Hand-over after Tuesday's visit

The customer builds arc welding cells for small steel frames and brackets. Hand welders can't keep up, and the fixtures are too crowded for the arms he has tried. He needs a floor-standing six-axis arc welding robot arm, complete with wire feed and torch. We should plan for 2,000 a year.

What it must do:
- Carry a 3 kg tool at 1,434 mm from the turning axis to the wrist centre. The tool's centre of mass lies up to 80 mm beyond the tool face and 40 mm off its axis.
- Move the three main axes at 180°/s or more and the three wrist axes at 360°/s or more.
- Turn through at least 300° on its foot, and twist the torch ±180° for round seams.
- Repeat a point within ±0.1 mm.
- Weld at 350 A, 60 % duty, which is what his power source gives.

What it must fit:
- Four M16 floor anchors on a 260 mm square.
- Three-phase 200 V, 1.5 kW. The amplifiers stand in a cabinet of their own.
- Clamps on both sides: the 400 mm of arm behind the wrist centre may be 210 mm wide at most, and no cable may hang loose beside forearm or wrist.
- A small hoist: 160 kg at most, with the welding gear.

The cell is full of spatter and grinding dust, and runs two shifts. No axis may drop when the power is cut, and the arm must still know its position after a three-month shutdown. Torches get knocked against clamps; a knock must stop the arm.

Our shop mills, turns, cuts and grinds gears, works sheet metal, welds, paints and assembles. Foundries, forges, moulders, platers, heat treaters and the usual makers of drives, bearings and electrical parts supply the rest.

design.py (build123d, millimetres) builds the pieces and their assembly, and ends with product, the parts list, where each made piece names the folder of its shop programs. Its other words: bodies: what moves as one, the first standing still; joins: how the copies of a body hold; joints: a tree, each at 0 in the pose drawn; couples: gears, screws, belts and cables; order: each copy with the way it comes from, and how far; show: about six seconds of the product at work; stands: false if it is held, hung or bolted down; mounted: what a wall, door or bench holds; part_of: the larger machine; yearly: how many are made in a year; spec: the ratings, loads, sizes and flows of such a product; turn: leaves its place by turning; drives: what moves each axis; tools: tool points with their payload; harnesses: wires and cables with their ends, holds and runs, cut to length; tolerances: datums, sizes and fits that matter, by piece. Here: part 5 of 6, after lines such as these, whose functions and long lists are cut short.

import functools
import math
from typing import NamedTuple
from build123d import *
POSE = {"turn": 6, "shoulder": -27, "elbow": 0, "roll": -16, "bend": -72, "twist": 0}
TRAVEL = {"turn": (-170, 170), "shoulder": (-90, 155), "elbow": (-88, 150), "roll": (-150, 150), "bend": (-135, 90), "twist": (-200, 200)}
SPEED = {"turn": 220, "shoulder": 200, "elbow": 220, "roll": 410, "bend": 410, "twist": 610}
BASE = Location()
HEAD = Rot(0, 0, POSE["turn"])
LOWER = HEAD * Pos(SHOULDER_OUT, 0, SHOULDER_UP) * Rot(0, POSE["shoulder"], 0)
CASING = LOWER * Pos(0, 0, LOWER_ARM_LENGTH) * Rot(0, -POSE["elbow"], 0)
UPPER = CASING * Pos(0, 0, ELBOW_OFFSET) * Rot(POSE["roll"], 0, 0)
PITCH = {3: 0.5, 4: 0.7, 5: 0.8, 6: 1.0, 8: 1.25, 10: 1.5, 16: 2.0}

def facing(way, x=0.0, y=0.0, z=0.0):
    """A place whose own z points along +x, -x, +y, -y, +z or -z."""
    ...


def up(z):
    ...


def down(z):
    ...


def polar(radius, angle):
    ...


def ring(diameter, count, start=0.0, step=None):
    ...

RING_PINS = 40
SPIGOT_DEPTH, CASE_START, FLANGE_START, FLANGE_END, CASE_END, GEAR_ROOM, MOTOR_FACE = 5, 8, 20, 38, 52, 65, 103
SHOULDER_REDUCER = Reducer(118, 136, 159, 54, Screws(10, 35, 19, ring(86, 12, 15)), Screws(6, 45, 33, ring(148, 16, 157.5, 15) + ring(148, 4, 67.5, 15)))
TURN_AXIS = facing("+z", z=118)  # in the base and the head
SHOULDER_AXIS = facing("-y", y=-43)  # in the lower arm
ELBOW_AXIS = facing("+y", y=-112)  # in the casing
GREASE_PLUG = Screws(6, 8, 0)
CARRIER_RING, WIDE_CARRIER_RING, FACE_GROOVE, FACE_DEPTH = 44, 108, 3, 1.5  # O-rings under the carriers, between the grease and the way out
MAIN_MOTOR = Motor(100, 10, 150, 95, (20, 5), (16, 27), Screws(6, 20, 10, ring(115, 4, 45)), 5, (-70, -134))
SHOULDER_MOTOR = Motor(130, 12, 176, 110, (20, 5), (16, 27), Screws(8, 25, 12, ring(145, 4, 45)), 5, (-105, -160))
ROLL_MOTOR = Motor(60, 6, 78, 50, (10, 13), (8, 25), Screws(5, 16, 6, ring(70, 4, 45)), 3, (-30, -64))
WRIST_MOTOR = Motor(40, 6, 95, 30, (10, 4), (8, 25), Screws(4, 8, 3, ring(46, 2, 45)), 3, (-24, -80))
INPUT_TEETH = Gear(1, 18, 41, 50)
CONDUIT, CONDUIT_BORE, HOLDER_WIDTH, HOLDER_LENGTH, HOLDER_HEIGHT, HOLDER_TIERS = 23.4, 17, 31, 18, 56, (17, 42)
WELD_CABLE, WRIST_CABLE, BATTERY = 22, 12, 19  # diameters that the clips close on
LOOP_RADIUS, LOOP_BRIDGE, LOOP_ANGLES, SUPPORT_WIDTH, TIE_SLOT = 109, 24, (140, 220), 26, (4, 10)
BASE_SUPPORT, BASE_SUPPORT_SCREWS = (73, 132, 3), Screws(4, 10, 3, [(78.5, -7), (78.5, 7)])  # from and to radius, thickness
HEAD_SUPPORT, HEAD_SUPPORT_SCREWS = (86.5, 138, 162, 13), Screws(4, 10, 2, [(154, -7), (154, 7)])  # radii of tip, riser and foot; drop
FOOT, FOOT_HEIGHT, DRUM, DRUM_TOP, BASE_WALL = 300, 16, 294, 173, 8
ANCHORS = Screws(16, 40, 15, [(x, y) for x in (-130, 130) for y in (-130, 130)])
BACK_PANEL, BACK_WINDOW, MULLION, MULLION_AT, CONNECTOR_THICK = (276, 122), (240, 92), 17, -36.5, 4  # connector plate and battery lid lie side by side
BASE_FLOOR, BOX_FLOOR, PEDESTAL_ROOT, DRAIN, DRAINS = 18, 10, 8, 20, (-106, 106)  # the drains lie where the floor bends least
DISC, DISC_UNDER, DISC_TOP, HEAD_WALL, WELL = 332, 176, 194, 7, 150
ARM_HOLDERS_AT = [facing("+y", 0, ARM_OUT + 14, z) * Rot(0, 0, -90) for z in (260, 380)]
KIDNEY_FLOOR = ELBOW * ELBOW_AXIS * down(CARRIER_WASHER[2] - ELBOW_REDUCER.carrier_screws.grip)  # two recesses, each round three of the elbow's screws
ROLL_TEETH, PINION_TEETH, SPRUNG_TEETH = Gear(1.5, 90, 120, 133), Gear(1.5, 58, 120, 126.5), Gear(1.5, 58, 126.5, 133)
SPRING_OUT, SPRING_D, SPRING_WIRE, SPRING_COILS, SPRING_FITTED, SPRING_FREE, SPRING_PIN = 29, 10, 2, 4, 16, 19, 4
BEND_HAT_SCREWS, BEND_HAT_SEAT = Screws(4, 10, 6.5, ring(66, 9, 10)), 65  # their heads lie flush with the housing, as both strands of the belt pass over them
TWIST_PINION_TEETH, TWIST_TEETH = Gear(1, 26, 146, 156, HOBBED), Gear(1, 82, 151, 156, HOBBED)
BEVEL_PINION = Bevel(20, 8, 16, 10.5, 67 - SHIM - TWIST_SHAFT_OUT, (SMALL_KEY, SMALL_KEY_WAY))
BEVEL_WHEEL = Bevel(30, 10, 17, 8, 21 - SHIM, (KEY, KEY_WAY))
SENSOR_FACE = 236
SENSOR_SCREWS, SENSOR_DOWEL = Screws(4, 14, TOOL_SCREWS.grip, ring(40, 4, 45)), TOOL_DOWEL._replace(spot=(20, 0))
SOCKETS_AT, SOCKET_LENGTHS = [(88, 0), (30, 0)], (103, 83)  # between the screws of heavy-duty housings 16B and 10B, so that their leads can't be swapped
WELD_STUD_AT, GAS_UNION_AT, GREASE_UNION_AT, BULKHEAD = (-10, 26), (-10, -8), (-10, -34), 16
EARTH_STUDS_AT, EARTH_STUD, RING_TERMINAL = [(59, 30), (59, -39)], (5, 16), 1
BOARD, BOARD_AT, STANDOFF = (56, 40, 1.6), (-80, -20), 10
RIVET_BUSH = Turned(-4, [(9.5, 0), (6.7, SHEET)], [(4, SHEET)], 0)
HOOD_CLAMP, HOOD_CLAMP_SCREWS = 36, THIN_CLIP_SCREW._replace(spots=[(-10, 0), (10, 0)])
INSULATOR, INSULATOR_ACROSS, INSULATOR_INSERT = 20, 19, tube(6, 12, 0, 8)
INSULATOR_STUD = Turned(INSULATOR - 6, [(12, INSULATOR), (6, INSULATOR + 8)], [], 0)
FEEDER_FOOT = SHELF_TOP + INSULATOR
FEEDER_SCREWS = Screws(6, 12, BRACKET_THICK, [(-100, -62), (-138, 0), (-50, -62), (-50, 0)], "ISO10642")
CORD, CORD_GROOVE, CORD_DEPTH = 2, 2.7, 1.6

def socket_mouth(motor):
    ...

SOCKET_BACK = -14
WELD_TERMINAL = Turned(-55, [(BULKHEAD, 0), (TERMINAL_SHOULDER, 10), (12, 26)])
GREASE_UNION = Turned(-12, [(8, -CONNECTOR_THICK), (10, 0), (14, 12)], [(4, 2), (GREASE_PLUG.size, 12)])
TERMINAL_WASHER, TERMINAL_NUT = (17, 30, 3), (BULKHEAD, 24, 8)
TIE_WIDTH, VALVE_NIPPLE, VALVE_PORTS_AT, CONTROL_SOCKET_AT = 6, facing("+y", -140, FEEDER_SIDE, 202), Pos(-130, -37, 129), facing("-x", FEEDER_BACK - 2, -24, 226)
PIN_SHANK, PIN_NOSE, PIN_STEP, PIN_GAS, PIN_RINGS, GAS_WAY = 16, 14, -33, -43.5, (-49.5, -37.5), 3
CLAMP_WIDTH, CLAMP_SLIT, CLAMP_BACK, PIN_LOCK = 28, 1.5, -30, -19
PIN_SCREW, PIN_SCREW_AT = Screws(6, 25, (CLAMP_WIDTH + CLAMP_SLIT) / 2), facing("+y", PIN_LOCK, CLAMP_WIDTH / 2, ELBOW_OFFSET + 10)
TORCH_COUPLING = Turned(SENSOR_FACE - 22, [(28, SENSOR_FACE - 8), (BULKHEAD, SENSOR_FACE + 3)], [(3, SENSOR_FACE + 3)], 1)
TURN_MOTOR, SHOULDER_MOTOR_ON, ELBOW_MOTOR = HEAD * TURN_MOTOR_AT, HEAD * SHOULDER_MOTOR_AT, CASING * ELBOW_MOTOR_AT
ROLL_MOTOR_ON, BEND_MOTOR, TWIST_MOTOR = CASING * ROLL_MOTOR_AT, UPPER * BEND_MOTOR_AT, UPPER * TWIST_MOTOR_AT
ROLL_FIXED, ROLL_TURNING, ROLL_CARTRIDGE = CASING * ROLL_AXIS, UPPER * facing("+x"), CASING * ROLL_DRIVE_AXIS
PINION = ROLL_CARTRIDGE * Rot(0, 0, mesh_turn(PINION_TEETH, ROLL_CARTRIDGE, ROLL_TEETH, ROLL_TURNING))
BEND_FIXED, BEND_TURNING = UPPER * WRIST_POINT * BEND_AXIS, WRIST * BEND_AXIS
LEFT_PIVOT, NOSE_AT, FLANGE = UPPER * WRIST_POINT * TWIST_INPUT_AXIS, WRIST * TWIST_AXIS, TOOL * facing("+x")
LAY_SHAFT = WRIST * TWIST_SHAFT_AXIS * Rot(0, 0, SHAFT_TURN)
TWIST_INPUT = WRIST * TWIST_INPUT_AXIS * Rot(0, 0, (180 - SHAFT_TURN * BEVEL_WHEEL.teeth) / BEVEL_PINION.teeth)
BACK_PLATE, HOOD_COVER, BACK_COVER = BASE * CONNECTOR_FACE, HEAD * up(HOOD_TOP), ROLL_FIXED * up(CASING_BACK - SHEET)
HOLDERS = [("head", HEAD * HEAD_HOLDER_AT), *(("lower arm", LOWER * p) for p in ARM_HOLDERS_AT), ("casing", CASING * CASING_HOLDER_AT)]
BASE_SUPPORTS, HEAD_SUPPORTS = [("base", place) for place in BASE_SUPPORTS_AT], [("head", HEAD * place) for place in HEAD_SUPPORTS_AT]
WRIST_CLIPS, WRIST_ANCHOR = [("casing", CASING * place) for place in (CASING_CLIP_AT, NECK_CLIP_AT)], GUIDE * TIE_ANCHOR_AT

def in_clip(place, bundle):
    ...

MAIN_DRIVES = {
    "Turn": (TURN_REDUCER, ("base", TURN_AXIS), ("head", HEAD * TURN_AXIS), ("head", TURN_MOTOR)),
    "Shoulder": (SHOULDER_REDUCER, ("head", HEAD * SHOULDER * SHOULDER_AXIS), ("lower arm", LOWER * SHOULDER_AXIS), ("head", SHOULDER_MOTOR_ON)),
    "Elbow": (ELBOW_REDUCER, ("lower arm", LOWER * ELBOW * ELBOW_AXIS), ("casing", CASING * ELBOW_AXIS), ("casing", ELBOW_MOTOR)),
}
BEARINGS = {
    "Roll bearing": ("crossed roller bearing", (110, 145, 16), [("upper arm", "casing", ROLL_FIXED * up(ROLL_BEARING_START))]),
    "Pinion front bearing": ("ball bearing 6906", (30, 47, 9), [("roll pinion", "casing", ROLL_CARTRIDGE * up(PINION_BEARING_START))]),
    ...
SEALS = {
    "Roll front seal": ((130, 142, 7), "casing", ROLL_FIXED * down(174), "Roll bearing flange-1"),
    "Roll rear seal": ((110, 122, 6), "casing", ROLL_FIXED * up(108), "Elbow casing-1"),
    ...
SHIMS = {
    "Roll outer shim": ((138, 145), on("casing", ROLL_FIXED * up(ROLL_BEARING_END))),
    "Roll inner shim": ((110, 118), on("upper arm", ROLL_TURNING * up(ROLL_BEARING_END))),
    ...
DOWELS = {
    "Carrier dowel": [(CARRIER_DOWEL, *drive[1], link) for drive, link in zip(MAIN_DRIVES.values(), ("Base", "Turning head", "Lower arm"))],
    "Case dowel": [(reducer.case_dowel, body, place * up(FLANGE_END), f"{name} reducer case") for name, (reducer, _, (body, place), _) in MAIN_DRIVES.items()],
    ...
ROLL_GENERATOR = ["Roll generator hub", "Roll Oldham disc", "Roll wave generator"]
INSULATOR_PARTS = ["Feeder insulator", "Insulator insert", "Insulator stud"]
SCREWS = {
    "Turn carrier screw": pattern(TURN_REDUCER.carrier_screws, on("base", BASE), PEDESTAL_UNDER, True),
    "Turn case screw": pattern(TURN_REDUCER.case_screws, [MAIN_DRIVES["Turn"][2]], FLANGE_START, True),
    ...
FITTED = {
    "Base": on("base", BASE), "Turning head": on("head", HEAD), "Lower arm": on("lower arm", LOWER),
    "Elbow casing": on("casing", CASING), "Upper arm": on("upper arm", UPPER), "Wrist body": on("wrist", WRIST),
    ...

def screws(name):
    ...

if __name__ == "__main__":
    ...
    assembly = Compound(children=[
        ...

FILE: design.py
        *screws("Roll cup screw, thread lock"),  # Roll cup screw, thread lock
        *screws("Collar screw, thread lock"),  # Collar screw, thread lock
        *screws("Wrist motor screw, thread lock"),  # Wrist motor screw, thread lock
        *screws("Motor plate screw"),  # Motor plate screw
        *screws("Motor end screw, thread lock"),  # Motor end screw, thread lock
        *screws("Shaft end screw, thread lock"),  # Shaft end screw, thread lock
        *screws("Bend spline screw"),  # Bend spline screw
        *screws("Bend hat screw"),  # Bend hat screw
        *screws("Bend housing screw, thread lock"),  # Bend housing screw, thread lock
        *screws("Twist housing screw"),  # Twist housing screw
        *screws("Bend cover screw"),  # Bend cover screw
        *screws("Twist cover screw"),  # Twist cover screw
        *screws("Gear cap screw"),  # Gear cap screw
        *screws("Home mark screw"),  # Home mark screw
        *screws("Nose screw"),  # Nose screw
        *screws("Gear ring screw, thread lock"),  # Gear ring screw, thread lock
        *screws("Tool flange screw, thread lock"),  # Tool flange screw, thread lock
        *screws("Torch mount screw"),  # Torch mount screw
        *screws("Sensor screw"),  # Sensor screw
    ])


# ---- What the pieces are
BLUE, BLACK = "#1f74e4 paint", "#1c1c18 paint"
# The four cast links are A356-T6, of 165 MPa proof stress at least: the foundry solution treats them at 540 C, quenches them in hot water and ages them 5 hours at 155 C
IRON, CAST_ALLOY, ALLOY, GEAR_STEEL, SHAFT_STEEL, SHEET_STEEL = "cast iron", "aluminium A356", "aluminium 6061-T6", "case-hardening steel 16MnCr5", "alloy steel 42CrMo4", "steel DC01"
MADE = {
    (IRON, BLUE): ["Base", "Turning head"],
    (CAST_ALLOY, BLUE): ["Lower arm", "Elbow casing", "Upper arm", "Wrist body", "Bend belt cover", "Twist belt cover", "Cable cover"],
    (ALLOY, BLUE): ["Roll bearing flange", "Roll drive housing", "Roll motor plate", "Twist output housing", "Gear cap"],
    (ALLOY, "aluminium"): ["Guide tube", "Pulley spacer", "Bend input housing", "Twist input housing"],
    ("phenolic laminate", "black plastic"): ["Torch mount", "Terminal bush", "Terminal collar"],
    ("structural steel S355", "blackened steel"): ["Turn stop"],
    (GEAR_STEEL, "steel"): ["Input gear", "Shoulder input gear"],
    (SHAFT_STEEL, "steel"): ["Roll shaft", "Roll gear", "Roll pinion", "Sprung pinion", "Pinion collar", "Flywheel", "Bend input shaft", "Bend spacer",
                             "Twist input shaft", "Twist input spacer", "Twist pinion shaft", "Twist output gear", "Twist gear ring"],
    (SHAFT_STEEL, "blackened steel"): ["Tool flange"],
    ("steel C45", "#7d7a2c zinc steel"): ["Bearing retainer"],
    (SHEET_STEEL, BLUE): ["Connector plate", "Battery lid", "Hood cover", "Side cover", "Cable guard"],
    ("aluminium 5052-H32", BLUE): ["Lower arm cover", "Casing back cover"],
    (SHEET_STEEL, "zinc steel"): ["Hose clamp plate", "Wrist motor plate", "Base cable support", "Head cable support", "Wrist cable anchor"],
    ("aluminium 5052-H32", "#dcdcd4 paint"): ["Feeder bracket"],
    ("aluminium 5052-H32", "aluminium"): ["Rating plate"],
    ("rubber NBR", "black rubber"): ["Roll motor gasket"],
    ("FR4", "green"): ["Battery board"],
}


def point(place, x=0.0, y=0.0, z=0.0):
    return [round(v, 4) for v in (place * Pos(x, y, z)).position]


def unit(bought, finish, grams, **words):
    """The pieces of one bought unit, each with its grams."""
    return {name: {"bought": bought, "finish": finish, "material": "steel", "grams": g, **words} for name, g in grams.items()}


def servo(watts, torque, brake, rpm):
    return f"AC servo motor 200 V {watts} W {torque} N m, up to {rpm} rpm, with absolute encoder and 24 V holding brake {brake} N m"


OIL_SEALED = ", oil-sealed shaft"  # the main motors' flanges close the reducers' grease rooms


def tapped(size, spots, start, end, pitch=None, male=False, place=BASE):
    return [{"male": male, "d": size, "pitch": pitch or PITCH[size], "from": point(place, *spot, start), "to": point(place, *spot, end)} for spot in spots]


CONDUIT_HOLDER = f"two-tier holder with steel sleeves and snap lids for two corrugated conduits NW{CONDUIT_BORE}"
STAND_OFF = "stand-off insulator 600 V, 20 high, with brass insert M6 and brass stud M6x8 moulded in"
PIECES = {
    **{name: {"folder": name.lower().replace(" ", "_"), "material": material, "finish": finish} for (material, finish), names in MADE.items() for name in names},
    **unit("cycloidal reducer size 42, 121:1, 412 N m, main bearings 1660 N m, through holes", "steel", {"Turn reducer case": 2500, "Turn reducer carrier": 3200, "Turn reducer crank": 200}),
    **unit("cycloidal reducer size 42, 121:1, 412 N m, main bearings 1660 N m, tapped case", "steel", {"Shoulder reducer case": 2500, "Shoulder reducer carrier": 3200, "Shoulder reducer crank": 200}),
    **unit("cycloidal reducer size 25, 101:1, 245 N m, main bearings 880 N m", "steel", {"Elbow reducer case": 2000, "Elbow reducer carrier": 2250, "Elbow reducer crank": 150}),
    **unit(servo(450, 2.86, 4.5, 4500) + OIL_SEALED, BLACK, {"Main motor": 3400, "Main motor rotor": 1100}),
    **unit(servo(850, 5.39, 12.7, 4500) + OIL_SEALED, BLACK, {"Shoulder motor": 5500, "Shoulder motor rotor": 2000}),
    **unit("flat " + servo(100, 0.32, 0.32, 6000), BLACK, {"Roll motor": 550, "Roll motor rotor": 150}),
    **unit(servo(100, 0.32, 0.32, 6000), BLACK, {"Wrist motor": 480, "Wrist motor rotor": 120}),
    **unit("strain wave gear set size 17, 50:1, cup type, wave generator with Oldham coupling", "steel",
           {"Roll circular spline": 65, "Roll flexspline": 45, "Roll wave generator": 48, "Roll Oldham disc": 4, "Roll generator hub": 11}),
    **unit("strain wave gear set size 17, 80:1, flat hat type", "steel", {"Bend circular spline": 160, "Bend flexspline": 85, "Bend wave generator": 60}),
    **{f"{name} {part} ring": {"bought": f"{kind} {'x'.join(map(str, size))}", "finish": "steel", "material": "bearing steel"}
       for name, (kind, size, _) in BEARINGS.items() for part in ("inner", "outer")},
    **{name: {"bought": f"lip seal NBR {'x'.join(map(str, size))}", "finish": "black rubber", "material": "rubber NBR"} for name, (size, *_) in SEALS.items()},
    **{name: {"bought": f"{s.standard} M{s.size}x{s.length}", "finish": "blackened steel"} for name, (s, _) in SCREWS.items()},
    **{f"{name} O-ring": {"bought": f"O-ring NBR {seat - 2 * CORD}x{CORD}", "finish": "black rubber", "material": "rubber NBR"} for name, seat in
       [("Main motor", MAIN_MOTOR.spigot), ("Shoulder motor", SHOULDER_MOTOR.spigot), *((f"{name} reducer", drive[0].case) for name, drive in MAIN_DRIVES.items())]},
    **{f"{name} carrier O-ring": {"bought": f"O-ring NBR {diameter - CORD}x{CORD}", "finish": "black rubber", "material": "rubber NBR"}
       for name, diameter in (("Turn", CARRIER_RING), ("Shoulder", WIDE_CARRIER_RING), ("Elbow", CARRIER_RING))},
    **{name: {"bought": f"shim ring {bore}x{outside}, thickness to suit", "finish": "steel", "material": "steel"} for name, ((bore, outside), _) in SHIMS.items()},
    **{name: {"bought": f"diamond locating pin {pins[0][0].d}x{pins[0][0].length}, hardened, shank ground to r6", "finish": "steel", "material": "steel"} for name, pins in DOWELS.items()},
    **unit("retaining ring for bores DIN 472 28x1.2", "blackened steel", {"Twist shaft circlip": 2}, material="spring steel"),
    **unit(STAND_OFF, "black plastic", {"Feeder insulator": 7}, material="bakelite"), **unit(STAND_OFF, "brass", {"Insulator insert": 6, "Insulator stud": 8}, material="brass"),
    **unit(f"O-ring FKM {PIN_NOSE - 2 * CORD}x{CORD}", "black rubber", {"Power pin O-ring": 0.2}, material="rubber FKM"),
    **unit("timing pulley S4.5M, 20 teeth, flanged, bore 8 with keyway", "aluminium", {"Bend motor pulley": 14}, material="aluminium"),
    **unit("timing pulley S4.5M, 18 teeth, flanged, bore 8 with keyway", "aluminium", {"Twist motor pulley": 11}, material="aluminium"),
    **unit("timing pulley S4.5M, 20 teeth, flanged, bore 10 with keyway", "aluminium", {"Bend pulley": 12}, material="aluminium"),
    **unit("timing pulley S4.5M, 60 teeth, flanged, bore 10 with keyway", "aluminium", {"Twist pulley": 75}, material="aluminium"),
    **unit("edge grommet strip for 2 mm sheet", "black rubber", {"Edge grommet": 2}, material="rubber EPDM"),
    **unit("knurled rivet bush M4 for 2 mm sheet", "zinc steel", {"Rivet bush": 2}),
    **unit("toothed belt 60 S4.5M 711, 4.5 mm pitch, 6 wide", "black rubber", {"Bend belt": 12}, material="rubber CR"),
    **unit("toothed belt 60 S4.5M 932, 4.5 mm pitch, 6 wide", "black rubber", {"Twist belt": 16}, material="rubber CR"),
    **unit("stock bevel gear, module 1, 20 teeth, hardened and lapped with its mate, bore 8 with keyway", "steel", {"Bevel pinion": 15}),
    **unit("stock bevel gear, module 1, 30 teeth, hardened and lapped with its mate, bore 10 with keyway", "steel", {"Bevel wheel": 25}),
    **unit("parallel key DIN 6885 A 2x2x8", "steel", {"Bevel pinion key": 0.2}),
    **unit("parallel key DIN 6885 A 3x3x8", "steel", {"Gear key": 0.5}),
    **unit("parallel key DIN 6885 A 3x3x6", "steel", {"Pulley key": 0.4}),
    **unit("slotted spring pin ISO 8752 4x14", "blackened steel", {"Spring pin": 0.8}, material="spring steel"),
    **unit("large washer ISO 7093 M3", "zinc steel", {"Motor end washer": 0.3}),
    **unit("large washer ISO 7093 M4", "zinc steel", {"Shaft end washer": 0.8}),
    **unit("floor anchor M16 with nut and washer", "zinc steel", {"Anchor": 120}, hosted=True),
    **unit("cable tie 6x450", "white plastic", {"Long cable tie": 4}, material="PA6"),
    **unit("cable tie 6x200", "white plastic", {"Short cable tie": 2}, material="PA6"),
    **unit("polyurethane buffer sleeve for 14x20 bar, wall 3, 20 long", "black rubber", {"Turn stop buffer": 6}, material="TPU"),
    **unit("heavy-duty bulkhead socket 10B, 42 signal pins, with lever", "grey paint", {"Encoder socket": 160}, material="aluminium"),
    **unit("heavy-duty bulkhead socket 16B, 400 V modules of 4 x 40 A (1.5 to 6 mm2), 8 x 16 A (0.5 to 4 mm2) and 36 x 10 A (0.14 to 2.5 mm2), with lever",
           "grey paint", {"Power socket": 230}, material="aluminium"),
    **unit("welding current panel plug 400 A, stud M16x1.5x55 with key nose", "brass", {"Welding terminal": 140}, material="brass"),
    **unit("disc spring DIN 2093 A 31.5x16.3x1.75, free height 2.45", "blackened steel", {"Terminal disc spring": 8}, material="spring steel"),
    **unit("brass thin nut M16x1.5, 8 high", "brass", {"Terminal nut": 20}, material="brass"),
    **unit("screw-on terminal M16x1.5 for two 35 mm2 leads", "brass", {"Lead clamp": 85}, material="brass"),
    **unit("grease line union M10, port M6, for 6 mm tube", "brass", {"Grease union": 16}, material="brass"),
    **unit("torch cable's power pin, 16 mm, with locking groove, gas port and insulated grip", "black plastic", {"Power pin": 90}, material="brass"),
    **unit("torch cable's coupling M16x1.5, with insulated grip", "black plastic", {"Torch coupling": 50}, material="brass"),
    **unit("bulkhead union for 6 mm gas hose", "brass", {"Gas union": 45}, material="brass"),
    **unit("lock nut M16x1.5", "brass", {"Bulkhead nut": 8}, material="brass"),
    **unit("lithium cell ER18505 3.6 V 4 Ah with leads", "#6a3fa0 plastic", {"Encoder battery": 30}),
    **unit(f"cushioned P-clip {BATTERY}", "zinc steel", {"Battery clip": 11}),
    **unit(f"cushioned P-clip {WELD_CABLE}", "zinc steel", {"Hose clip": 12}),
    **unit(f"cushioned two-hole cable clamp {WELD_CABLE}, {HOOD_CLAMP} long", "chrome", {"Hood cable clamp": 31}),
    **unit(f"cushioned P-clip {WRIST_CABLE}", "zinc steel", {"Wrist cable clip": 7}),
    **unit(CONDUIT_HOLDER, "black plastic", {"Conduit holder": 16}, material="PA6"), **unit(CONDUIT_HOLDER, "zinc steel", {"Holder sleeve": 0.8}),
    **unit("four-roll wire feeder 24 V 80 W with gas valve, slit clamp for the power pin and insulated loop-through to an M8 sensor socket", BLACK, {"Wire feeder": 4100, "Wire feeder valve": 500}),
    **unit("torch shock sensor with neck clamp, insulated break contact 24 V on an M8 socket", "aluminium", {"Sensor holder": 140, "Shock sensor": 260, "Sensor boot": 60, "Neck clamp": 120}),
    **unit("air-cooled welding torch 350 A, 31 degree neck", "brass", {"Torch neck": 190, "Gas diffuser": 55, "Gas nozzle": 65, "Contact tip": 12}, material="copper"),
    "Pinion spring": {"folder": "pinion_spring", "material": "spring steel", "finish": "steel"},
    "Motor plate washer": {"bought": "ISO7089 M4"},
    "Torch washer": {"bought": "ISO7089 M4"},
    "Elbow carrier washer": {"bought": "ISO7089 M10"},
    "Terminal washer": {"bought": "ISO7089 M16"},

    "Nose dowel": {"bought": "ISO2338 4x12"},
    "Earth stud": {"bought": "STUD M5x16"},
    "Earth nut": {"bought": "ISO7040 M5"},
    "Standoff": {"bought": f"STANDOFF M3x{STANDOFF}"},
}
FINISHES = {
    BLUE: ["Elbow reducer case", "Shoulder case screw", "Elbow carrier screw", "Elbow carrier washer", "Elbow case screw", "Roll flange screw", "Bend cover screw", "Twist cover screw",
           "Cable cover screw", "Hood screw", "Guard screw", "Side cover screw", "Lower arm cover screw", "Gear cap screw", "Home mark screw", "Blanking screw",
           "Nose outlet screw", "Drum plug screw"],
    "#aeb2b8 paint": ["Shock sensor"], "black rubber": ["Sensor boot", "Torch neck"], "brass": ["Neck clamp"], "chrome": ["Gas nozzle"], "#7c88a0 plastic": ["Wire feeder valve"],
    "copper": ["Contact tip"], "zinc steel": ["Hose clip screw, thread lock", "Hood clamp screw, thread lock"],
}
THREADS = {
    **{f"{name} reducer carrier": tapped(10, drive[0].carrier_screws.spots, 0, 21) for name, drive in MAIN_DRIVES.items()},
    "Shoulder reducer case": tapped(6, SHOULDER_REDUCER.case_screws.spots, FLANGE_END, FLANGE_START),
    **{f"{name} motor rotor": tapped(m.end_screw, [(0, 0)], m.shaft[1], m.shaft[1] - 14)
       for name, m in (("Main", MAIN_MOTOR), ("Shoulder", SHOULDER_MOTOR), ("Roll", ROLL_MOTOR), ("Wrist", WRIST_MOTOR))},
    "Wrist motor": tapped(4, WRIST_MOTOR.screws.spots, 0, -WRIST_MOTOR.flange),
    "Bend flexspline": tapped(4, BEND_HAT_SCREWS.spots, 58.5, 54.5),
    "Sensor holder": tapped(4, SENSOR_SCREWS.spots, SENSOR_FACE, SENSOR_FACE + 9) + tapped(BULKHEAD, [(0, 0)], SENSOR_FACE - 8, 240, 1.5),
    "Torch coupling": tapped(BULKHEAD, [(0, 0)], SENSOR_FACE - 8, TORCH_COUPLING.end, 1.5, True),
    "Welding terminal": tapped(BULKHEAD, [(0, 0)], -30, WELD_TERMINAL.start, 1.5, True), "Lead clamp": tapped(BULKHEAD, [(0, 0)], 0, 11, 1.5),
    "Terminal nut": tapped(BULKHEAD, [(0, 0)], 0, TERMINAL_NUT[2], 1.5),
    "Gas union": tapped(BULKHEAD, [(0, 0)], 0, -12, 1.5, True),
    "Grease union": tapped(10, [(0, 0)], 0, -CONNECTOR_THICK, male=True) + tapped(GREASE_PLUG.size, [(0, 0)], GREASE_UNION.end, 2),
    "Wire feeder": tapped(6, FEEDER_SCREWS.spots, FEEDER_FOOT, FEEDER_FOOT + 12) + tapped(PIN_SCREW.size, [(0, 0)], -PIN_SCREW.grip, -CLAMP_WIDTH, place=PIN_SCREW_AT)
    + tapped(10, [(0, 0)], 0, 12, place=VALVE_NIPPLE),
    "Wire feeder valve": tapped(10, [(0, 0)], 0, 10, male=True, place=VALVE_NIPPLE),
    "Insulator insert": tapped(6, [(0, 0)], 0, INSULATOR_INSERT.end), "Insulator stud": tapped(6, [(0, 0)], INSULATOR, INSULATOR_STUD.end, male=True),
    "Anchor": tapped(16, [(0, 0)], 0, -FOOT_HEIGHT, male=True),
    "Rivet bush": tapped(4, [(0, 0)], RIVET_BUSH.end, RIVET_BUSH.start),
    "Bulkhead nut": tapped(BULKHEAD, [(0, 0)], 0, 5, 1.5),
}
for finish, names in FINISHES.items():
    for name in names:
        PIECES[name]["finish"] = finish
for name, threads in THREADS.items():
    PIECES[name]["threads"] = threads


# ---- Joints and drives
def way(place, x=0.0, y=0.0, z=1.0):
    return [round(v, 7) for v in ((place * Pos(x, y, z)).position - place.position).normalized()]


def each(name, first=1, last=None):
    return [f"{name}-{k}" for k in range(first, (last or len(FITTED[name])) + 1)]


def hinge(name, carrier, place, moves=None):
    joint = {"name": name, "type": "hinge", "on": carrier, "moves": moves or name, "at": point(place), "axis": way(place)}
    return {**joint, "range": [limit - POSE[name] for limit in TRAVEL[name]]} if moves else joint


# The sprung half of the roll pinion turns a tenth of a degree on the fixed half; it is listed in the same body
BODIES = {}
for name, fitted in FITTED.items():
    for copy, (body, _) in zip(each(name), fitted):
        BODIES.setdefault(body, []).append(copy)
JOINTS = [
    hinge("turn", "base", TURN_AXIS * up(30), "head"),
    hinge("shoulder", "head", LOWER * SHOULDER_AXIS * down(30), "lower arm"),
    hinge("elbow", "lower arm", CASING * ELBOW_AXIS * down(30), "casing"),
    hinge("roll", "casing", ROLL_FIXED * up(146), "upper arm"),
    hinge("bend", "upper arm", BEND_FIXED, "wrist"),
    hinge("twist", "wrist", NOSE_AT * up(172), "flange"),
    *(hinge(f"{name.lower()} rotor", *motor) for name, (_, _, _, motor) in MAIN_DRIVES.items()),
    *(hinge(body, carrier[0], place * up(CASE_END)) for name, (_, carrier, _, _) in MAIN_DRIVES.items() for body, place in FITTED[f"{name} reducer crank"]),
    hinge("roll pinion", "casing", ROLL_CARTRIDGE * up(105)), hinge("roll rotor", "casing", ROLL_MOTOR_ON),
    hinge("bend input", "upper arm", BEND_FIXED * up(63)), hinge("bend rotor", "upper arm", BEND_MOTOR),
    # The twist input runs in the upper arm, on the bend axis, so the twist motor also follows the bend; its turn is counted from the wrist
    hinge("twist shaft", "wrist", LAY_SHAFT * up(30)), hinge("twist input", "wrist", LEFT_PIVOT * up(75)), hinge("twist rotor", "upper arm", TWIST_MOTOR),
]
ROLL_WAVE, BEND_WAVE = 50, 80
COUPLES = [
    # A crank turns once for each pin of the case that passes the carrier.
    *({"follows": f"{name.lower()} crank {k}", "drive": name.lower(), "ratio": sense * RING_PINS, "between": [f"{name} reducer crank-{k}", f"{name} reducer case-1"], "unit": True}
      for name, sense in (("Turn", 1), ("Shoulder", -1), ("Elbow", -1)) for k in (1, 2, 3)),
    *({"follows": f"{name.lower()} rotor", "drive": f"{name.lower()} crank 1", "between": [gear, f"{name} reducer crank-1"],
       "ratio": sense * MAIN_DRIVES[name][0].crank_teeth / INPUT_TEETH.teeth + on_case / RING_PINS}
      for name, gear, sense, on_case in (("Turn", "Input gear-1", 1, 1), ("Shoulder", "Shoulder input gear-1", -1, 0), ("Elbow", "Input gear-2", 1, 1))),
    {"follows": "roll pinion", "drive": "roll", "ratio": -ROLL_TEETH.teeth / PINION_TEETH.teeth, "between": ["Roll pinion-1", "Roll gear-1"]},
    {"follows": "roll rotor", "drive": "roll pinion", "ratio": -ROLL_WAVE, "between": ["Roll wave generator-1", "Roll flexspline-1"], "unit": True},
    {"follows": "bend input", "drive": "bend", "ratio": BEND_WAVE + 1, "between": ["Bend wave generator-1", "Bend circular spline-1"], "unit": True},
    {"follows": "bend rotor", "drive": "bend input", "between": ["Bend motor pulley-1", "Bend pulley-1"], "belt": "Bend belt-1"},
    {"follows": "twist shaft", "drive": "twist", "ratio": -TWIST_TEETH.teeth / TWIST_PINION_TEETH.teeth, "between": ["Twist pinion shaft-1", "Twist output gear-1"]},
    {"follows": "twist input", "drive": "twist shaft", "ratio": -BEVEL_WHEEL.teeth / BEVEL_PINION.teeth, "between": ["Bevel pinion-1", "Bevel wheel-1"]},
    {"follows": "twist rotor", "drive": "twist input", "between": ["Twist motor pulley-1", "Twist pulley-1"], "belt": "Twist belt-1"},
]
# Torques are the lesser of the reducer's rating and the motor's times ratio and efficiency. Twist: 0.32 N m x 15.8 x 0.88, less 0.7 for its seals.
DRIVES = [{"joint": joint, "by": [f"{motor}-{k}", f"{motor} rotor-{k}"], "rated": rated, "peak": peak, "speed": SPEED[joint], "brake": True}
          for joint, motor, k, rated, peak in (("turn", "Main motor", 1, 275, 860), ("shoulder", "Shoulder motor", 1, 412, 1030), ("elbow", "Main motor", 2, 230, 610),
                                               ("roll", "Roll motor", 1, 17, 50), ("bend", "Wrist motor", 1, 15, 29), ("twist", "Wrist motor", 2, 3.7, 12))]
DRIVES[-1]["with"] = "bend"
# Seals and slotted pins are oversize until fitted, the nose dowel is m6, keys have a P9 seat; standoffs, stud and bushes are clinched or riveted by their knurls. All are drawn at nominal size
PRESSED = [
    *((f"{name}-1", seat) for name, (*_, seat) in SEALS.items()), *((copy, "Battery lid-1") for copy in each("Standoff")),
    *((copy, "Connector plate-1") for copy in each("Earth stud")), *((copy, "Hood cover-1") for copy in each("Rivet bush")),
    ("Guide tube-1", "Roll shaft-1"), ("Nose dowel-1", "Wrist body-1"), ("Turn stop buffer-1", "Turn stop-1"),
    *((copy, f"{pin[3]}-1") for name, pins in DOWELS.items() for copy, pin in zip(each(name), pins)),
    *((copy, "Roll pinion-1") for copy in each("Spring pin", 1, 2)), *((copy, "Sprung pinion-1") for copy in each("Spring pin", 3)),
    *zip(each("Gear key"), ("Bend input shaft-1", "Twist pinion shaft-1")), *zip(each("Pulley key"), ("Bend input shaft-1", "Twist input shaft-1")),
    ("Bevel pinion key-1", "Twist input shaft-1"), ("Pinion front bearing inner ring-1", "Roll pinion-1"),
    ("Twist shaft front bearing inner ring-1", "Twist pinion shaft-1"),
    ("Bend wave generator-1", "Bend input shaft-1"), ("Bend pilot bearing outer ring-1", "Wrist body-1"), ("Twist pivot bearing outer ring-1", "Wrist body-1"),
    *((copy, "Wrist body-1") for copy in each("Twist shaft rear bearing outer ring")), ("Twist shaft front bearing outer ring-1", "Twist output housing-1"),
    ("Bend input bearing outer ring-1", "Bend input housing-1"),
    ("Pinion rear bearing outer ring-1", "Roll drive housing-1"), *((copy, "Twist input housing-1") for copy in each("Twist input bearing outer ring")),
]


# ---- Order of assembly
def named(names):
    return [n if n[0] == "@" or n.rpartition("-")[2].isdigit() else n + "-1" for n in ([names] if isinstance(names, str) else names)]


def put(names, place=None, travel=0.0):
    """A step: the copies come from travel along the z of place."""
    step = {"put": named(names)}
    return {**step, "from": way(place, z=travel), "travel": abs(travel)} if travel else step


def steer(name, frame, *moves):
    """A step of several straight moves, given from the piece's place outward."""
    return {"put": named(name), "path": [[round(math.hypot(*move) * v, 4) for v in way(frame, *move)] for move in moves]}


def drive(name, first=1, last=None):
    pattern_of, fitted = SCREWS[name]
    return put(each(name, first, last), fitted[first - 1][1], pattern_of.length + 2)


def singly(name):
    return [drive(name, k, k) for k in range(1, len(FITTED[name]) + 1)]


def bearing(name, k=1):
    return [f"{name} inner ring-{k}", f"{name} outer ring-{k}"]


def built(name, steps, place, travel):
    return [{"group": name, "steps": steps}, put("@" + name, place, travel)]


def reducer_steps(name, travel):
    axis = MAIN_DRIVES[name][2][1]
    steps = [put([f"{name} reducer case", f"{name} reducer carrier", *each(f"{name} reducer crank")]),
             own_way("Case dowel", list(MAIN_DRIVES).index(name) + 1, 25), put(f"{name} reducer O-ring", axis, 25)]
    return built(f"{name.lower()} reducer", steps, axis, travel)


def motor_steps(name, motor, gear, gear_screw, k, travel):
    place = MAIN_DRIVES[name][3][1]
    steps = [put([f"{motor}-{k}", f"{motor} rotor-{k}"]), put(f"{motor} O-ring-{k}", place, 30), put(f"{gear}-{k}", place, 30), drive(gear_screw, k, k)]
    return [*built(f"{name.lower()} motor", steps, place, -travel), drive(f"{motor} screw, thread lock", 4 * k - 3, 4 * k)]


def end_steps(kind, k):
    return [put(f"{kind} end washer-{k}", FITTED[f"{kind} end washer"][k - 1][1], 10), drive(f"{kind} end screw, thread lock", k, k)]


def own_way(name, k=1, travel=10):
    return put(f"{name}-{k}", FITTED[name][k - 1][1], travel)


def wrist_motor_steps(k, place, under_pulley, pulley):
    steps = [put([f"Wrist motor-{k}", f"Wrist motor rotor-{k}"]), put(f"Wrist motor plate-{k}", place, 30), drive("Wrist motor screw, thread lock", 2 * k - 1, 2 * k),
             put(under_pulley, place, 25), put(pulley, place, 15), *end_steps("Motor", k + 1)]
    return [*built(f"wrist motor {k}", steps, place, 125), put(each("Motor plate washer", 2 * k - 1, 2 * k), place, 20), drive("Motor plate screw", 2 * k - 1, 2 * k)]


def holder_steps(k, travel):
    return [put([f"Conduit holder-{k}", *each("Holder sleeve", 2 * k - 1, 2 * k)], HOLDERS[k - 1][1], travel), drive("Holder screw, thread lock", 2 * k - 1, 2 * k)]


def clip_steps(k):
    return [own_way("Hose clip", k), drive("Hose clip screw, thread lock", k, k)]


PLATE_STEPS = [
    put("Connector plate"), put(each("Earth stud"), BACK_PLATE, 20), own_way("Terminal bush", 1, 20), own_way("Terminal collar", 1, 15),
    own_way("Welding terminal", 1, 70), *(own_way(name, 1, 30) for name in ("Terminal washer", "Terminal disc spring", "Terminal nut", "Lead clamp")),
    put(["Encoder socket", "Power socket", "Gas union", "Grease union"], BACK_PLATE, 25),
    drive("Socket screw"), own_way("Bulkhead nut", 1, 25), put(each("Earth nut"), BACK_PLATE, -15),
]
LID_STEPS = [
    put("Battery lid"), put(each("Standoff"), BACK_PLATE, 15), own_way("Battery board"), drive("Board screw"),
    own_way("Battery clip"), drive("Hose clip screw, thread lock", 4, 4), own_way("Encoder battery", 1, 40),
]
HEAD_STEPS = [
    put("Turning head"), *holder_steps(1, 70),
    *reducer_steps("Turn", -40), drive("Turn case screw"), put(each("Grease port screw", 1, 2), BASE, 380),
]
LOWER_ARM_STEPS = [
    put("Lower arm"), *holder_steps(2, 90), *holder_steps(3, 90), drive("Blanking screw"),
    own_way("Hose clamp plate", 1), own_way("Hose clamp plate", 2), drive("Clamp plate screw, thread lock"),
]
ROLL_SHAFT_STEPS = [put("Roll shaft"), own_way("Root dowel"), put("Roll inner shim", ROLL_FIXED, -30), put(bearing("Roll bearing"), ROLL_FIXED, -30),
                    put("Roll gear", ROLL_FIXED, -15), drive("Roll gear screw")]
# The sprung half is laid on the free springs, and wound up until the collars go in.
WIND_UP = {"at": point(PINION), "axis": way(PINION), "angle": -round(math.degrees((SPRING_FREE - SPRING_FITTED) / SPRING_OUT))}
PINION_STEPS = [
    put("Roll pinion"), put(bearing("Pinion front bearing"), PINION, -35), put(each("Spring pin", 1, 2), PINION, 15), put(each("Pinion spring"), PINION, 15),
    {"group": "sprung half", "steps": [put("Sprung pinion"), put(each("Spring pin", 3), PINION, -15)]}, {**put("@sprung half", PINION, 15), "turn": WIND_UP},
    put(each("Pinion collar"), PINION, 15), drive("Collar screw, thread lock"),
]
ROLL_DRIVE_STEPS = [
    put("Roll drive housing"), put(bearing("Pinion rear bearing"), PINION, -45), put("Pinion bearing shim", PINION, 15),
    *built("split pinion", PINION_STEPS, PINION, 35), put("Roll flexspline", PINION, -35), drive("Roll cup screw, thread lock"),
    put("Roll circular spline", PINION, -15), drive("Roll spline screw"),
]
ROLL_MOTOR_STEPS = [
    put("Roll motor plate"), put("Roll motor seal", PINION, -15), put("Roll motor gasket", PINION, -10), put(["Roll motor", "Roll motor rotor"], PINION, -35),
    drive("Roll motor screw"), put(ROLL_GENERATOR, PINION, 20), *end_steps("Motor", 1),
]
CASING_STEPS = [
    put("Elbow casing"), put("Roll rear seal", ROLL_FIXED, 55),
    *built("roll shaft", ROLL_SHAFT_STEPS, ROLL_FIXED, 100), put("Roll outer shim", ROLL_FIXED, 35),
    *built("roll flange", [put("Roll bearing flange"), put("Roll front seal", ROLL_FIXED, 15)], ROLL_FIXED, 35), drive("Roll flange screw"),
    *built("roll drive", ROLL_DRIVE_STEPS, PINION, -75), drive("Roll housing screw"), *built("roll motor", ROLL_MOTOR_STEPS, PINION, -25), drive("Roll plate screw"),
    *reducer_steps("Elbow", -40), drive("Elbow case screw"), *motor_steps("Elbow", "Main motor", "Input gear", "Input gear screw, thread lock", 2, 170),
    *holder_steps(4, 10),
]
# The gear ring is set on the finished unit, from its open back, with the wrist's own pinion shaft standing in the needle bearing.
TWIST_GEAR_STEPS = [put("Twist output gear"), own_way("Flange dowel"), put("Twist gear ring", NOSE_AT, -25), drive("Gear ring screw, thread lock")]
TWIST_OUTPUT_STEPS = [
    put("Twist output housing"), put(bearing("Twist shaft front bearing"), NOSE_AT, -25), put(bearing("Flange bearing"), NOSE_AT, 30), put(bearing("Flange bearing", 2), NOSE_AT, 20),
    *built("twist gear", TWIST_GEAR_STEPS, NOSE_AT, -45), own_way("Wrist bearing shim", 2), *built("retainer", [put("Bearing retainer"), put("Twist front seal", NOSE_AT, 15)], NOSE_AT, 15),
    *built("tool flange", [put("Tool flange"), own_way("Torch dowel")], NOSE_AT, 20), drive("Tool flange screw, thread lock"),
]
WRIST_STEPS = [
    put("Wrist body"), *(put(bearing("Twist shaft rear bearing", k), LAY_SHAFT, -85) for k in (1, 2)), put("Twist shaft circlip", LAY_SHAFT, -70), put("Twist rear seal", NOSE_AT, 30),
    *built("twist shaft", [put("Twist pinion shaft"), own_way("Gear key", 2)], LAY_SHAFT, 155),
    put("Bevel wheel shim", LAY_SHAFT, -70), put("Bevel wheel", LAY_SHAFT, -70), *end_steps("Shaft", 3),
    put("Gear cap", LAY_SHAFT, -10), drive("Gear cap screw"), put("Nose dowel", NOSE_AT, 15),
    *built("twist output", TWIST_OUTPUT_STEPS, NOSE_AT, 45), drive("Nose screw"), drive("Home mark screw"), *singly("Nose outlet screw"),
    put(bearing("Bend pilot bearing"), BEND_FIXED, 15), put(bearing("Twist pivot bearing"), LEFT_PIVOT, 15),
]
BEND_INPUT_STEPS = [
    put("Bend input housing"), put("Bend input shim", BEND_FIXED, -15), put(bearing("Bend input bearing"), BEND_FIXED, -15),
    *built("bend shaft", [put("Bend input shaft"), own_way("Gear key", 1), own_way("Pulley key", 1), put("Bend wave generator", BEND_FIXED, -25)], BEND_FIXED, -25),
    put("Bend flexspline", BEND_FIXED, -30), drive("Bend hat screw"),
]
TWIST_INPUT_STEPS = [
    put("Twist input housing"),
    *built("twist input shaft", [put("Twist input shaft"), put(bearing("Twist input bearing", 2), LEFT_PIVOT, -30), own_way("Twist input spacer", 1, -25)], LEFT_PIVOT, 35),
    put(bearing("Twist input bearing"), LEFT_PIVOT, -20), own_way("Pulley key", 2),
    put("Bevel pinion shim", LEFT_PIVOT, -15), steer("Bevel pinion key", TWIST_INPUT, (3, 0, 0), (0, 0, -12)),
    put("Bevel pinion", LEFT_PIVOT, -15), *end_steps("Motor", 4),
]
UPPER_ARM_STEPS = [
    put("Upper arm"), *built("wrist", WRIST_STEPS, NOSE_AT, 150),
    put("Bend spacer", BEND_FIXED, 30), put(bearing("Bend pivot bearing"), BEND_FIXED, 30), own_way("Wrist bearing shim", 1, 20),
    put("Bend circular spline", BEND_FIXED, 35), drive("Bend spline screw"),
    *built("bend input", BEND_INPUT_STEPS, BEND_FIXED, 40), drive("Bend housing screw, thread lock"),
    *built("twist input", TWIST_INPUT_STEPS, LEFT_PIVOT, 40), drive("Twist housing screw"),
    *wrist_motor_steps(1, BEND_MOTOR, "Pulley spacer", "Bend motor pulley"), *wrist_motor_steps(2, TWIST_MOTOR, "Flywheel", "Twist motor pulley"),
    put("Bend belt", BEND_FIXED, 15), put("Bend pulley", BEND_FIXED, 15), *end_steps("Shaft", 1),
    put("Twist belt", LEFT_PIVOT, 15), put("Twist pulley", LEFT_PIVOT, 15), *end_steps("Shaft", 2),
]
FEEDER_STEPS = [put(["Wire feeder", "Wire feeder valve"]), *(put(list(parts), CASING, -15) for parts in zip(*map(each, INSULATOR_PARTS)))]
HOOD_STEPS = [put("Hood cover"), put(each("Rivet bush"), BASE, -10), own_way("Edge grommet"), own_way("Rating plate")]
SENSOR_STEPS = [put(["Sensor holder", "Shock sensor", "Sensor boot", "Neck clamp"]), put("Torch coupling", FLANGE, -15),
                *built("torch mount", [put("Torch mount"), own_way("Torch dowel", 2, 15)], FLANGE, -25), put(each("Torch washer", 7), FLANGE, -40), drive("Sensor screw")]
# The belts are tensioned before their covers go on, and the gears are filled through the grease ports; neither is a step here
# The base stands on an open trestle, so that the turn carrier's screws are driven from below. The harnesses' loops are laid and tied in the open drum,
# and their long ends drawn up through the head's window as the head comes down; they are renewed through that window and the base's back.
ORDER = [
    put("Base"), put(each("Base cable support"), BASE, 180), drive("Cable support screw, thread lock", 1, 4), own_way("Carrier dowel", 1, 70), own_way("Turn carrier O-ring", 1, 70),
    *built("turn stop", [put("Turn stop"), put("Turn stop buffer", facing("+x"), 25)], BASE, 40), drive("Turn stop screw"), drive("Drum plug screw"),
    *built("head", HEAD_STEPS, BASE, 70), drive("Turn carrier screw"),
    *(steer(copy, HEAD, (0, 0, 14), (-12, 0, 0), (0, 0, 90)) for copy in each("Head cable support")), drive("Cable support screw, thread lock", 5),
    *motor_steps("Turn", "Main motor", "Input gear", "Input gear screw, thread lock", 1, 440),
    own_way("Carrier dowel", 2, 20), own_way("Shoulder carrier O-ring"),
    *reducer_steps("Shoulder", 20), drive("Shoulder carrier screw"), *motor_steps("Shoulder", "Shoulder motor", "Shoulder input gear", "Shoulder gear screw, thread lock", 1, 200),
    *built("lower arm", LOWER_ARM_STEPS, LOWER * SHOULDER_AXIS, 70), drive("Shoulder case screw"),
    own_way("Carrier dowel", 3, 20), own_way("Elbow carrier O-ring"), *built("casing", CASING_STEPS, CASING * ELBOW_AXIS, 30),
    put(each("Elbow carrier washer"), LOWER * KIDNEY_FLOOR, 20), drive("Elbow carrier screw"),
    *built("upper arm", UPPER_ARM_STEPS, ROLL_FIXED, 20), drive("Upper arm screw"),
    *built("guide tube", [put("Guide tube"), own_way("Wrist cable anchor"), drive("Cable anchor screw, thread lock")], ROLL_FIXED, -90),
    steer("Wrist cable clip", WRIST_CLIPS[0][1], (0, 0, 4), (0, -6, 0), (0, 0, 30)), drive("Harness clip screw, thread lock", 1, 1),
    *singly("Grease port screw")[2:-1], drive("Earth screw", 2, 2), drive("Earth screw", 3),
    put("Casing back cover", ROLL_FIXED, -15), drive("Back cover screw"),
    put("Feeder bracket", ROLL_FIXED, -15), *singly("Bracket screw, thread lock"),
    *built("feeder", FEEDER_STEPS, CASING, 45), *singly("Feeder screw, thread lock")[:3], steer("Feeder screw, thread lock-4", CASING, (0, 0, -20), (-110, 0, 0)),
    drive("Earth screw", 1, 1), steer("Wrist cable clip-2", CASING, (0, 5, 0), (-150, 0, 30)), drive("Harness clip screw, thread lock", 2),
    *clip_steps(1), *clip_steps(2), *clip_steps(3),
    {"put": ["Long cable tie-1", "Short cable tie-1"], "in_place": "tied"},
    *built("connector plate", PLATE_STEPS, BACK_PLATE, 45), drive("Connector plate screw"), *built("battery lid", LID_STEPS, BACK_PLATE, 45), drive("Battery lid screw"),
    singly("Grease port screw")[-1],
    {"group": "hood cover", "steps": HOOD_STEPS}, steer("@hood cover", HEAD, (0, 0, 6), (-64, 48, 0)), drive("Hood screw"),
    own_way("Cable guard"), *(own_way("Guard screw", k, 150) for k in (1, 2)), own_way("Hood cable clamp"), *(own_way("Hood clamp screw, thread lock", k, 150) for k in (1, 2)),
    own_way("Side cover"), drive("Side cover screw"),
    own_way("Lower arm cover", 1), own_way("Lower arm cover", 2), drive("Lower arm cover screw"), own_way("Cable cover", 1, 60), drive("Cable cover screw"),
    own_way("Bend belt cover", 1, 20), drive("Bend cover screw"), own_way("Twist belt cover", 1, 20), drive("Twist cover screw"),
    *built("sensor", SENSOR_STEPS, FLANGE, 15), put(each("Torch washer", 1, 6), FLANGE, 20), drive("Torch mount screw"),
    *built("power pin", [put("Power pin"), put("Power pin O-ring-2", ROLL_FIXED, -25), put("Power pin O-ring-1", ROLL_FIXED, -10)], ROLL_FIXED, 52), drive("Power pin screw, thread lock"),
    put(["Torch neck", "Gas diffuser", "Gas nozzle", "Contact tip"], FLANGE, 30),
    *({"put": [copy], "path": [[0, 0, 25], [0, y, 0]]} for copy, (_, y) in zip(each("Anchor"), ANCHORS.spots)),
]

# ---- Wiring. Servo amplifiers, brake outputs, the stop circuit and the welding source stand in cabinets of their own.
# Power socket:   200 V three-phase from one amplifier a motor, with its earth: shoulder 8.3 A (21 A peak) on the 40 A contacts; turn and elbow 4.8 A (15 A) on the
#                 16 A contacts; roll, bend and twist 0.9 A (2.9 A) on the 10 A contacts. At top speed the main motors' back-EMF is 160 V; above 1500 rpm they give their
#                 rated torque for the seconds of a move only. Also on the 10 A contacts, which crimp 0.14 to 2.5 mm2: 24 V from one brake output a motor, 0.4 A; the brakes
#                 hold when the stop circuit cuts it; 24 V for the feeder's motor (3.3 A) and gas valve (0.3 A), and the shock sensor's break contact.
# Shock sensor:   its contact lies in the stop circuit. The feeder loops it through, insulated, to an M8 socket on its front; two cores in the torch cable, with a lead
#                 and an M8 plug of their own at each end, go on to the sensor.
# Encoder socket: 5 V, 0.15 A, a serial pair and the screen for each of the six encoders. Each screen has its own contact in every plug, and is earthed at its amplifier.
# Battery board:  3.6 V from the lithium cell through a fuse and a diode to each encoder, 0.04 mA.
# Earth:          the power socket's earth contact to a stud on the connector plate, which sits on a bare face of the base. From a second stud a bonding wire
#                 goes to the casing and on to the upper arm, 0.03 ohm in all; each motor has its own earth core besides, and the shoulder's 1.5 mm2 bonds the head.
# Welding terminal: 350 A at 60 % duty, or 271 A without end, by two leads to the feeder and on through the torch cable; it is insulated from the arm throughout.
# Gas union:      shielding gas, the same way.
def led(frame, *points):
    return [point(frame, *p) for p in points]


def end(copy, by, frame, at, out, **words):
    return {"on": copy, "by": by, "at": point(frame, *at), "out": way(frame, *out), **words}


def held(copy, place, **words):
    return {"by": copy, "at": point(place), "along": way(place), **words}


def breakout(frame, at, along):
    return {"at": point(frame, *at), "along": way(frame, *along)}


def covered(cover, *via):
    return {"via": list(via), "cover": cover}


def pins_from(first, count):
    return list(range(first, first + count))


def base_socket(name, pins, v=0.0):
    """The pins of a socket that one strand of cables leaves; they lie in rows of six."""
    place, pitch = FITTED[name][0][1], SOCKET_LENGTHS[name != "Power socket"] / 10
    spots = {str(pin): point(place, 5 * ((pin - 1) % 6 - 2.5), pitch * (3 - (pin - 1) // 6), SOCKET_BACK) for pin in pins}
    return end(f"{name}-1", "ferrule", place, (0, v, SOCKET_BACK), (0, 0, -1), pins=spots)


def motor_plug(axis, k):
    copy, place, motor, _, _, exits = SERVOS[axis]
    plugs = ("Micro-Fit 2x3", "JST PA 7") if motor is WRIST_MOTOR else ("M12 power 6", "M12 8") if motor is ROLL_MOTOR else ("M23 6", "M12 8")
    lie = {"exit": exits[k], "row": list(Plane(place).x_dir.cross(Vector(exits[k])))} if exits[k] else {"row": way(place, 0, 1, 0)}
    later = {} if motor is WRIST_MOTOR else {"after": ARM_STANDS}
    return end(copy, plugs[k], place, (socket_mouth(motor), 0, motor.sockets[k]), (-1, 0, 0), fitted_in_place=axis != "bend", **lie, **later)


def earth_ring(k, out, **words):
    place = FITTED["Earth screw"][k - 1][1]
    return end(f"Earth screw-{k}", "ring M4", place, (0, 0, -RING_TERMINAL), out, row=way(place), **words)


ARM_STANDS = "Feeder screw, thread lock-1"
# axis: motor, place, type, amps, its cable's mm2 and diameter, the ways that the cables leave angled plugs
SERVOS = {
    "turn": ("Main motor-1", TURN_MOTOR, MAIN_MOTOR, 4.8, (0.75, 7), (way(HEAD, 0, 1, 0), way(HEAD, 0, 0.8, -0.6))),
    "shoulder": ("Shoulder motor-1", SHOULDER_MOTOR_ON, SHOULDER_MOTOR, 8.3, (1.5, 8.6), (way(HEAD, z=-1), way(HEAD, z=-1))),
    "elbow": ("Main motor-2", ELBOW_MOTOR, MAIN_MOTOR, 4.8, (0.75, 7), (None, way(CASING, 1, 0, 0))),
    "roll": ("Roll motor-1", ROLL_MOTOR_ON, ROLL_MOTOR, 0.9, (0.34, 5), (None, None)),
    "bend": ("Wrist motor-1", BEND_MOTOR, WRIST_MOTOR, 0.9, (0.25, 4.6), (None, way(UPPER, 0, -1, 0))),
    "twist": ("Wrist motor-2", TWIST_MOTOR, WRIST_MOTOR, 0.9, (0.25, 4.6), (way(UPPER, 0, -1, 0), None)),
}
HEAD_AXES, ARM_AXES, WRIST_AXES = ("shoulder", "turn"), ("elbow", "roll", "bend", "twist"), ("bend", "twist")
POWER_PINS = {axis: pins_from(1 + 4 * k, 4) + pins_from(25 + 2 * k, 2) for k, axis in enumerate(HEAD_AXES + ARM_AXES)}
FEEDER_PINS, WELD_AMPS = pins_from(37, 6), 271
ROLL_SPIRAL = [(*polar(r, 178 - 45 * k), x) for k, (r, x) in enumerate(zip((78, 70, 61, 54, 49, 46, 43, 41, 40, 39, 39, 38), (85, 83, 82, 81, 81, 81, 82, 84, 87, 91, 94, 95)), 1)]


def loop_ties(side, d):
    """A bundle of diameter d is tied on the base's support and under the head's."""
    return {"base tie": {"tie": f"Base cable support-{side + 1}", **breakout(BASE_SUPPORTS[side][1], (LOOP_RADIUS, 0, BASE_SUPPORT[2] + d / 2), (0, 1, 0))},
            "head tie": {"tie": f"Head cable support-{side + 1}", "after": f"Head cable support-{side + 1}",
                         **breakout(HEAD_SUPPORTS[side][1], (LOOP_RADIUS, 0, -HEAD_SUPPORT[3] - d / 2), (0, 1, 0))}}


def loop_run(side, d):
    """At the turn's zero a loop's bend lies a quarter turn from its ties; it rolls half as far as the head turns."""
    sense, start, low, high = (-1, 1)[side], LOOP_ANGLES[side], BASE_FLOOR + 3 + d / 2, DISC_UNDER - 1 - d / 2
    rise, bend = (high - low) / 2, start + 90 * sense + POSE["turn"] / 2
    points = [(start + 45 * sense, low), *((bend + sense * math.degrees(u / LOOP_RADIUS), low + rise + v) for u, v in ring(2 * rise, 5, -90, 45)), (start + POSE["turn"] + 45 * sense, high)]
    return covered("braid", "base tie", round(math.pi * (LOOP_RADIUS + rise)) + LOOP_SPARE, *led(BASE, *((*polar(LOOP_RADIUS, angle), z) for angle, z in points)), "head tie")


def cable(kind, d, name, cores, start, finish):
    """start and finish are each an end and its pins."""
    return {"kind": kind, "d": d, "from": start[0], "to": finish[0],
            "cores": [[f"{name} {net}", str(a), str(b), colour, amps] for (net, colour, amps), a, b in zip(cores, start[1], finish[1])]}


def servo_cables(axis, power, signal, motor, encoder):
    amps, (area, d) = SERVOS[axis][3:5]
    phases = (("U", "red", amps), ("V", "white", amps), ("W", "blue", amps), ("PE", "green-yellow", 0), ("BRAKE+", "brown", 0.4), ("BRAKE-", "black", 0.4))
    serial = (("5V", "red", 0.15), ("0V", "black", 0.15), ("DATA+", "blue", 0.02), ("DATA-", "white", 0.02), ("SCREEN", "grey", 0))
    return [cable(f"6x{area} robot cable 600 V", d, axis, phases, power, motor),
            cable("5x0.14 screened robot cable, two twisted pairs and the drain wire", 3.7, axis, serial, signal, encoder)]


def battery_wires(axis, start, encoder):
    """They take the last two pins of both ends."""
    nets = ((f"BAT{list(SERVOS).index(axis) + 1}", "red"), ("GND", "black"))
    return [[net, f"{start[0]}.{a}", f"{encoder[0]}.{b}", f"AWG28 {colour} flex", 0.001] for (net, colour), a, b in zip(nets, start[1][-2:], encoder[1][-2:])]


def at_motor(axis):
    return (f"{axis} motor", pins_from(1, 6)), (f"{axis} encoder", pins_from(1, 7))


def handover(axis):
    """Where the main harness ends: the wrist's motors have a harness of their own."""
    if axis in WRIST_AXES:
        return [(name, pins_from(1 + count * WRIST_AXES.index(axis), count)) for name, count in (("wrist power", 6), ("wrist signal", 7))]
    return at_motor(axis)


def motor_plugs(axes):
    return {name: motor_plug(axis, k) for axis in axes for k, (name, _) in enumerate(at_motor(axis))}

def wrist_plugs(sense, other):
    return {name: {"body": "casing", "by": by, "at": point(CASING, x, -117, 158), "out": way(CASING, z=sense), "row": way(CASING, 1, 0, 0),
                   "fitted_in_place": True, "after": ARM_STANDS, "mates": f"{other}.{name}"}
            for name, by, x in (("wrist power", "Micro-Fit 2x6", 127), ("wrist signal", "Micro-Fit 2x7", 102))}


# The twist motor covers the bend motor's sockets. So two short leads are plugged in before it comes, and meet the wrist harness under the right cover.
BEND_JOINTS = ("bend power", pins_from(1, 6)), ("bend signal", pins_from(1, 7))


def bend_joint(k, sense, other, **words):
    name = BEND_JOINTS[k][0]
    return {name: {"body": "upper arm", "by": f"Micro-Fit 2x{3 + k}", "at": point(UPPER, 252, -42, (-62, -44)[k]), "out": way(UPPER, sense, 0, 0), "row": way(UPPER, 0, 1, 0),
                   "mates": f"{other}.{name}", **words}}


def bend_lead(k, *via):
    joint, plug = BEND_JOINTS[k], at_motor("bend")[k]
    return {"name": f"Bend lead {k + 1}", "after": "Motor plate screw-1", "ends": {**bend_joint(k, 1, "Wrist", after="@guide tube"), plug[0]: motor_plug("bend", k)},
            "runs": [[joint[0], *via, plug[0]]], "wires": battery_wires("bend", joint, plug) if k else [], "cables": [servo_cables("bend", *BEND_JOINTS, *at_motor("bend"))[k]]}


def conduit_holds(name, tier):
    """The holders in the lower arm face the other way, so a conduit changes its tier there."""
    return {f"{name} holder {k}": held(f"Conduit holder-{k}", place * facing("+x", z=HOLDER_TIERS[1 - tier if body == "lower arm" else tier]), after=ARM_STANDS)
            for k, (body, place) in enumerate(HOLDERS, 1)}


def conduit_runs(name, tier):
    aside, cover, (head, low, high, casing) = Pos(0, HOLDER_TIERS[0] - HOLDER_TIERS[tier]), f"conduit {CONDUIT_BORE}", conduit_holds(name, tier)
    return [covered(cover, head, SHOULDER_LOOP, *led(HEAD * aside, (60, -132, 297), (118, -133, 345), (140, -134, 420), (122, -133, 505), (84, -131, 582)), low),
            covered(cover, low, round((ARM_HOLDERS_AT[1].position - ARM_HOLDERS_AT[0].position).length), high),
            covered(cover, high, ELBOW_LOOP, *led(LOWER * aside, (-8, -133, 460), (-20, -148, 545), (-8, -159, 615), (35, -162, 672), (88, -161, 728)), casing)]


SHOULDER_LOOP, ELBOW_LOOP = 510, 450  # free lengths of the conduits
WRIST_ENDS = {"bend": BEND_JOINTS, "twist": at_motor("twist")}
SERVO_BUNDLE, WELD_BUNDLE, LOOP_SPARE = 26, 23, 30
MAIN_HARNESS = {
    "name": "Main", "after": "Cable support screw, thread lock-1",
    "ends": {
        **{name: base_socket("Power socket", [pin for axis in axes for pin in POWER_PINS[axis]], v) for name, axes, v in (("head power", HEAD_AXES, 24), ("arm power", ARM_AXES, 0))},
        "signal": base_socket("Encoder socket", pins_from(7, 30)), "board": {"board": "Battery board-1", "ref": "J3"},
        "base earth": end("Earth stud-2", "ring M5", BACK_PLATE, (*EARTH_STUDS_AT[1], 0), (-1, 0, 0), row=way(BACK_PLATE, z=-1)),
        "casing earth": earth_ring(1, (0, -1, 0), after="Earth screw-1"),
        **wrist_plugs(1, "Wrist"), **motor_plugs(axis for axis in SERVOS if axis not in WRIST_AXES),
    },
    "holds": {
        **loop_ties(0, SERVO_BUNDLE),
        **conduit_holds("inner", 0), **conduit_holds("outer", 1),
        "neck clip": held("Wrist cable clip-2", in_clip(WRIST_CLIPS[1][1], WRIST_CABLE), after="Wrist cable clip-2"),
        "box": breakout(BASE, (-138, 28, 56), (0.85, 0.3, -0.4)),
        "hood": breakout(HEAD, (-130, -22, 206), (-0.2, -0.8, 0.5)),
        "tower": breakout(HEAD, (-152, 68, 214), (0.95, 0.3, 0)),
        "window": breakout(CASING, (120, -138, 215), (-0.2, 0.9, -0.2)),
        "chin": breakout(CASING, (104, -32, 88), (0, 1, -0.15)),
        "neck": breakout(CASING, (20, 5, 68), (-1, 0, -0.2)),
    },
    "runs": [
        covered("ties", "arm power", 190, *led(BASE, (-180, 76, 66), (-145, 52, 44), (-112, 44, 38)), "base tie"),
        ["head power", 188, *led(BASE, (-175, 80, 42), (-125, 52, 32)), "base tie"],
        ["signal", 100, *led(BASE, (-180, 26, 70)), "box"], ["base earth", 150, *led(BASE, (-222, 18, 110), (-190, 10, 88), (-165, 18, 70)), "box"],
        covered("tape", "board", 175, *led(BASE, (-190, -80, 100), (-182, -40, 76), (-172, 4, 66)), "box"), ["box", 76, "base tie"],
        loop_run(0, SERVO_BUNDLE), covered("braid", "head tie", 120, *led(HEAD, (*polar(LOOP_RADIUS + 3, 165), 172)), "hood"),
        covered("ties", "hood", 275, *led(HEAD, (-142, -62, 214), (-172, -76, 210), (-201, -44, 208), (-204, 10, 208), (-186, 50, 212)), "tower"),
        ["tower", 200, *led(HEAD, (-112, 90, 226), (-102, 102, 262), (-100, 82, 290)), "turn motor"],
        covered("sleeve", "tower", 205, *led(HEAD, (-112, 76, 236), (-102, 70, 268), (-104, 46, 298), (-96, 42, 322)), "turn encoder"),
        ["tower", 380, *led(HEAD, (-95, 80, 226), (-20, 85, 230), (8, 72, 275), (6, 64, 325), (16, 85, 370)), "shoulder motor"],
        covered("sleeve", "tower", 425, *led(HEAD, (-95, 88, 226), (-24, 92, 230), (0, 76, 275), (-4, 66, 325), (20, 125, 380)), "shoulder encoder"),
        covered("ties", "hood", 215, *led(HEAD, (-130, -66, 230), (-108, -108, 234), (-66, -130, 240)), "inner holder 1"),
        covered("ties", "hood", 250, *led(HEAD, (-140, -72, 222), (-120, -122, 224), (-70, -153, 238)), "outer holder 1"),
        *conduit_runs("inner", 0), *conduit_runs("outer", 1),
        ["inner holder 4", 66, *led(CASING, (128, -160, 200)), "window"],
        ["casing earth", 68, *led(CASING, (122, -156, 232), (120, -170, 226), (120, -158, 219)), "window"],
        covered("sleeve", "outer holder 4", 315, *led(CASING, (126, -184, 205), (106, -160, 232), (99, -122, 228), (100, -98, 178), (104, -84, 112)), "chin"),
        ["window", 57, "wrist power"], covered("tape", "window", 60, "wrist signal"),
        covered("sleeve", "chin", 310, *led(CASING, (100, 35, 55), (95, 56, 10), (78, 80, -50), (45, 118, -88)), "elbow encoder"),
        covered("braid", "chin", 87, *led(CASING, (86, 2, 77)), "neck clip"), ["neck clip", 26, "neck"],
        covered("spiral", "neck", 425, *led(CASING, (-68, 22, 35), (-92, 36, -60), (-78, 46, -152), (-30, 56, -172)), "elbow motor"),
        ["neck", 175, *led(CASING, (-12, -16, 66), (-8, -48, 88), (10, -42, 117)), "roll motor"],
        covered("sleeve", "neck", 170, *led(CASING, (-22, -5, 64), (-38, -34, 86), (-24, -32, 116)), "roll encoder"),
    ],
    "wires": [["PE", "base earth.1", "casing earth.1", "2.5 mm2 green-yellow flex"],
              *(w for k, axis in enumerate(SERVOS) for w in battery_wires(axis, ("board", pins_from(1 + 2 * k, 2)), handover(axis)[1]))],
    "cables": [c for k, axis in enumerate(SERVOS) for c in
               servo_cables(axis, ("head power" if axis in HEAD_AXES else "arm power", POWER_PINS[axis]), ("signal", pins_from(7 + 5 * k, 5)), *handover(axis))],
}
FEEDER_CORES = (("MOTOR+", "red", 3.3), ("MOTOR-", "blue", 3.3), ("GAS+", "brown", 0.3), ("GAS-", "black", 0.3), ("SHOCK1", "white", 0.02), ("SHOCK2", "grey", 0.02))
VALVE = CASING * VALVE_PORTS_AT
# Welding current, gas and the feeder's cable keep apart from the servo cables: they have their own loop in the base, and run up the outside of the arm.
WELD_HARNESS = {
    "name": "Weld", "after": "Cable support screw, thread lock-1",
